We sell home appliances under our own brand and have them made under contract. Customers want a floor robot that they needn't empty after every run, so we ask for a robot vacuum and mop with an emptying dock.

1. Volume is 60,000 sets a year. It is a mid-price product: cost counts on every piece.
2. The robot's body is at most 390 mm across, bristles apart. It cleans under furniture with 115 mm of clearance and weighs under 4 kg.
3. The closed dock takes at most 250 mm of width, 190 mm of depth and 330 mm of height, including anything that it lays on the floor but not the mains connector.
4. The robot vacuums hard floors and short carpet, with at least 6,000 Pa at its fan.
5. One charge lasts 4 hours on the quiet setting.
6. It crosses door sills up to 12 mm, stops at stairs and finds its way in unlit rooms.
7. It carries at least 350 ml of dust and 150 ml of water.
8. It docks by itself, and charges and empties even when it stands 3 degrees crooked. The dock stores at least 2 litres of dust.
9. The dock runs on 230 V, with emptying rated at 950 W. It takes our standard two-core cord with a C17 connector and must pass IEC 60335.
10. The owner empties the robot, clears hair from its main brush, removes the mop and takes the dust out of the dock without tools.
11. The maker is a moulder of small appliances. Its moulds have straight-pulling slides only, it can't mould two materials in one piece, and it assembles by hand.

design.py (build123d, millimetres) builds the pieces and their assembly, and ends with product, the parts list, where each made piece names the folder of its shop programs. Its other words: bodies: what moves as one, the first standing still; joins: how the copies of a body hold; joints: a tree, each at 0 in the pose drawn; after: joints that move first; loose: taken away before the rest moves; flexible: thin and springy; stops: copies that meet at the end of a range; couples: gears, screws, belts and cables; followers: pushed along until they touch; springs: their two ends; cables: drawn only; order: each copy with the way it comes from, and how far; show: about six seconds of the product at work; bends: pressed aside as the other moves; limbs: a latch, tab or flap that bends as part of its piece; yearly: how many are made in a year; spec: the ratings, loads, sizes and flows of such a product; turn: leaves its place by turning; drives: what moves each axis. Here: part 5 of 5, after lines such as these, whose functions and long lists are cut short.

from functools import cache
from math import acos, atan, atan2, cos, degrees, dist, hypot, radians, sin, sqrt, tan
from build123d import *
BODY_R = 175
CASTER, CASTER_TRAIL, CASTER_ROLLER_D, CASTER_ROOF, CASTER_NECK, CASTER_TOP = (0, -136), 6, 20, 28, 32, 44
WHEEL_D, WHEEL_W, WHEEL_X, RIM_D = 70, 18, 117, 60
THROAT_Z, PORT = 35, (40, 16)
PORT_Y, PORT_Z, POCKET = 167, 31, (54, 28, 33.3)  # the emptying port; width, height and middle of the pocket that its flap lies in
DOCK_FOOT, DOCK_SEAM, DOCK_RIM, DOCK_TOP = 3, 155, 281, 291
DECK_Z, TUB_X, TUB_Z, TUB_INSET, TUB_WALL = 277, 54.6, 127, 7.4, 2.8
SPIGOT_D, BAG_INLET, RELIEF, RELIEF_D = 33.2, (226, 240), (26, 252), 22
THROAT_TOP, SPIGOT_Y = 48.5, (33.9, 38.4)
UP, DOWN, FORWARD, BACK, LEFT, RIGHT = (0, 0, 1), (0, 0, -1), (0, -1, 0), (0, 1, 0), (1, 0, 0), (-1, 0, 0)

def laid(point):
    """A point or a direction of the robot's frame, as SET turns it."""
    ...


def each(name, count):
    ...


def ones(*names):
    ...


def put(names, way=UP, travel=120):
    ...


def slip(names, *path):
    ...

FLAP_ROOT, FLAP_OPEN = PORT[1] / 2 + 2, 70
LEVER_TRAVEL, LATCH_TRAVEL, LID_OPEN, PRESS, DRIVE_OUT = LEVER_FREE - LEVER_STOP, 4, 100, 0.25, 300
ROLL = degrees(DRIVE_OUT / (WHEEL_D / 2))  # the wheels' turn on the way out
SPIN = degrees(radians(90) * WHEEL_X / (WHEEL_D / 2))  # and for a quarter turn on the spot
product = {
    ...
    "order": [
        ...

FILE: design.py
        {"group": "tub", "steps": [
            {"put": ones("Bag tub")}, put(ones("Bag switch", "Bag switch lever"), UP, 160), put("Bag switch screw-1", UP, 160), put("Grommet-1", LEFT, 12),
            slip("Bag holder-1", (-8, 0, 0), (0, 0, 110)), put("Riser-1", LEFT, 70), put("Relief valve-1", UP, 180), put("Magnet-1", UP, 20)]},
        {"group": "dock", "steps": [
            {"put": ones("Dock base")}, put(each("Foot", 4), DOWN, 20), put(each("Dock contact", 2), FORWARD, 60), slip("Beacon window-1", (0, 5, 0), (0, 0, 80)), put(each("Beacon", 3), UP, 80),
            put(ones("Power supply", "Control board"), UP, 260), put(each("Dock board screw", 6), UP, 160), put("Mains inlet-1", BACK, 40),
            slip("@duct", (0, 0, 1.5), (0, 14, 0), (0, 0, 150)), put(each("Duct screw", 2), UP, 150), put("Mouth seal-1", FORWARD, 60), put("Supply cover-1", UP, 160), put(each("Supply cover screw", 2), UP, 160),
            put("Motor foot-1", UP, 160), put(ones("Vacuum motor", "Vacuum rotor"), UP, 160), put("Motor collar-1", UP, 60), put("@dock front", UP, 160), put("@tub", UP, 190), put(each("Tub screw", 4), UP, 170),
            put("Motor filter-1", UP, 160), put("Dust bag-1", UP, 160), put("Lid gasket-1", UP, 20), put("@dock top", UP, 30), put("Hinge pin-1", LEFT, 80), put("Hinge pin-2", RIGHT, 80)]},
        put("@dock", BACK, 80)],
    "show": [{"move": {"dock fan": 1440, "rangefinder": 720}, "seconds": 0.8, "steady": True},
             {"move": {"travel.slide": DRIVE_OUT, "left wheel": ROLL, "right wheel": ROLL, "caster roller": ROLL * WHEEL_D / CASTER_ROLLER_D,
                       "rangefinder": 2160, "side brush": 1080, "main brush": 2160, "blower": 2160}, "seconds": 2},
             {"move": {"travel.turn": 90, "left wheel": ROLL - SPIN, "right wheel": ROLL + SPIN, "caster": 90, "rangefinder": 3240, "side brush": 1800, "main brush": 3600, "blower": 3600}, "seconds": 1.4},
             {"move": {"dock lid": LID_OPEN, "rangefinder": 3960, "side brush": 2520, "main brush": 4680}, "seconds": 1},
             {"move": {"dock lid": 0, "rangefinder": 4680, "side brush": 3240, "main brush": 5760}, "seconds": 0.8}],
    "spec": {"grams": 3350 + 2300,
             "size": [None, 2 * BODY_R, DOCK_TOP], "volts": 230, "watts": 950,
             "flows": [{"of": "air", "in": laid((0, SPIGOT_Y[0], THROAT_Z)), "out": laid((30, 100, THROAT_Z)), "open": {"inlet flap": FLAP_OPEN}, "bore": 12},
                       {"of": "air", "in": laid((0, 150, PORT_Z)), "out": laid((TUB_X, *BAG_INLET)), "open": {"outlet flap": FLAP_OPEN}, "bore": 12}]},
}
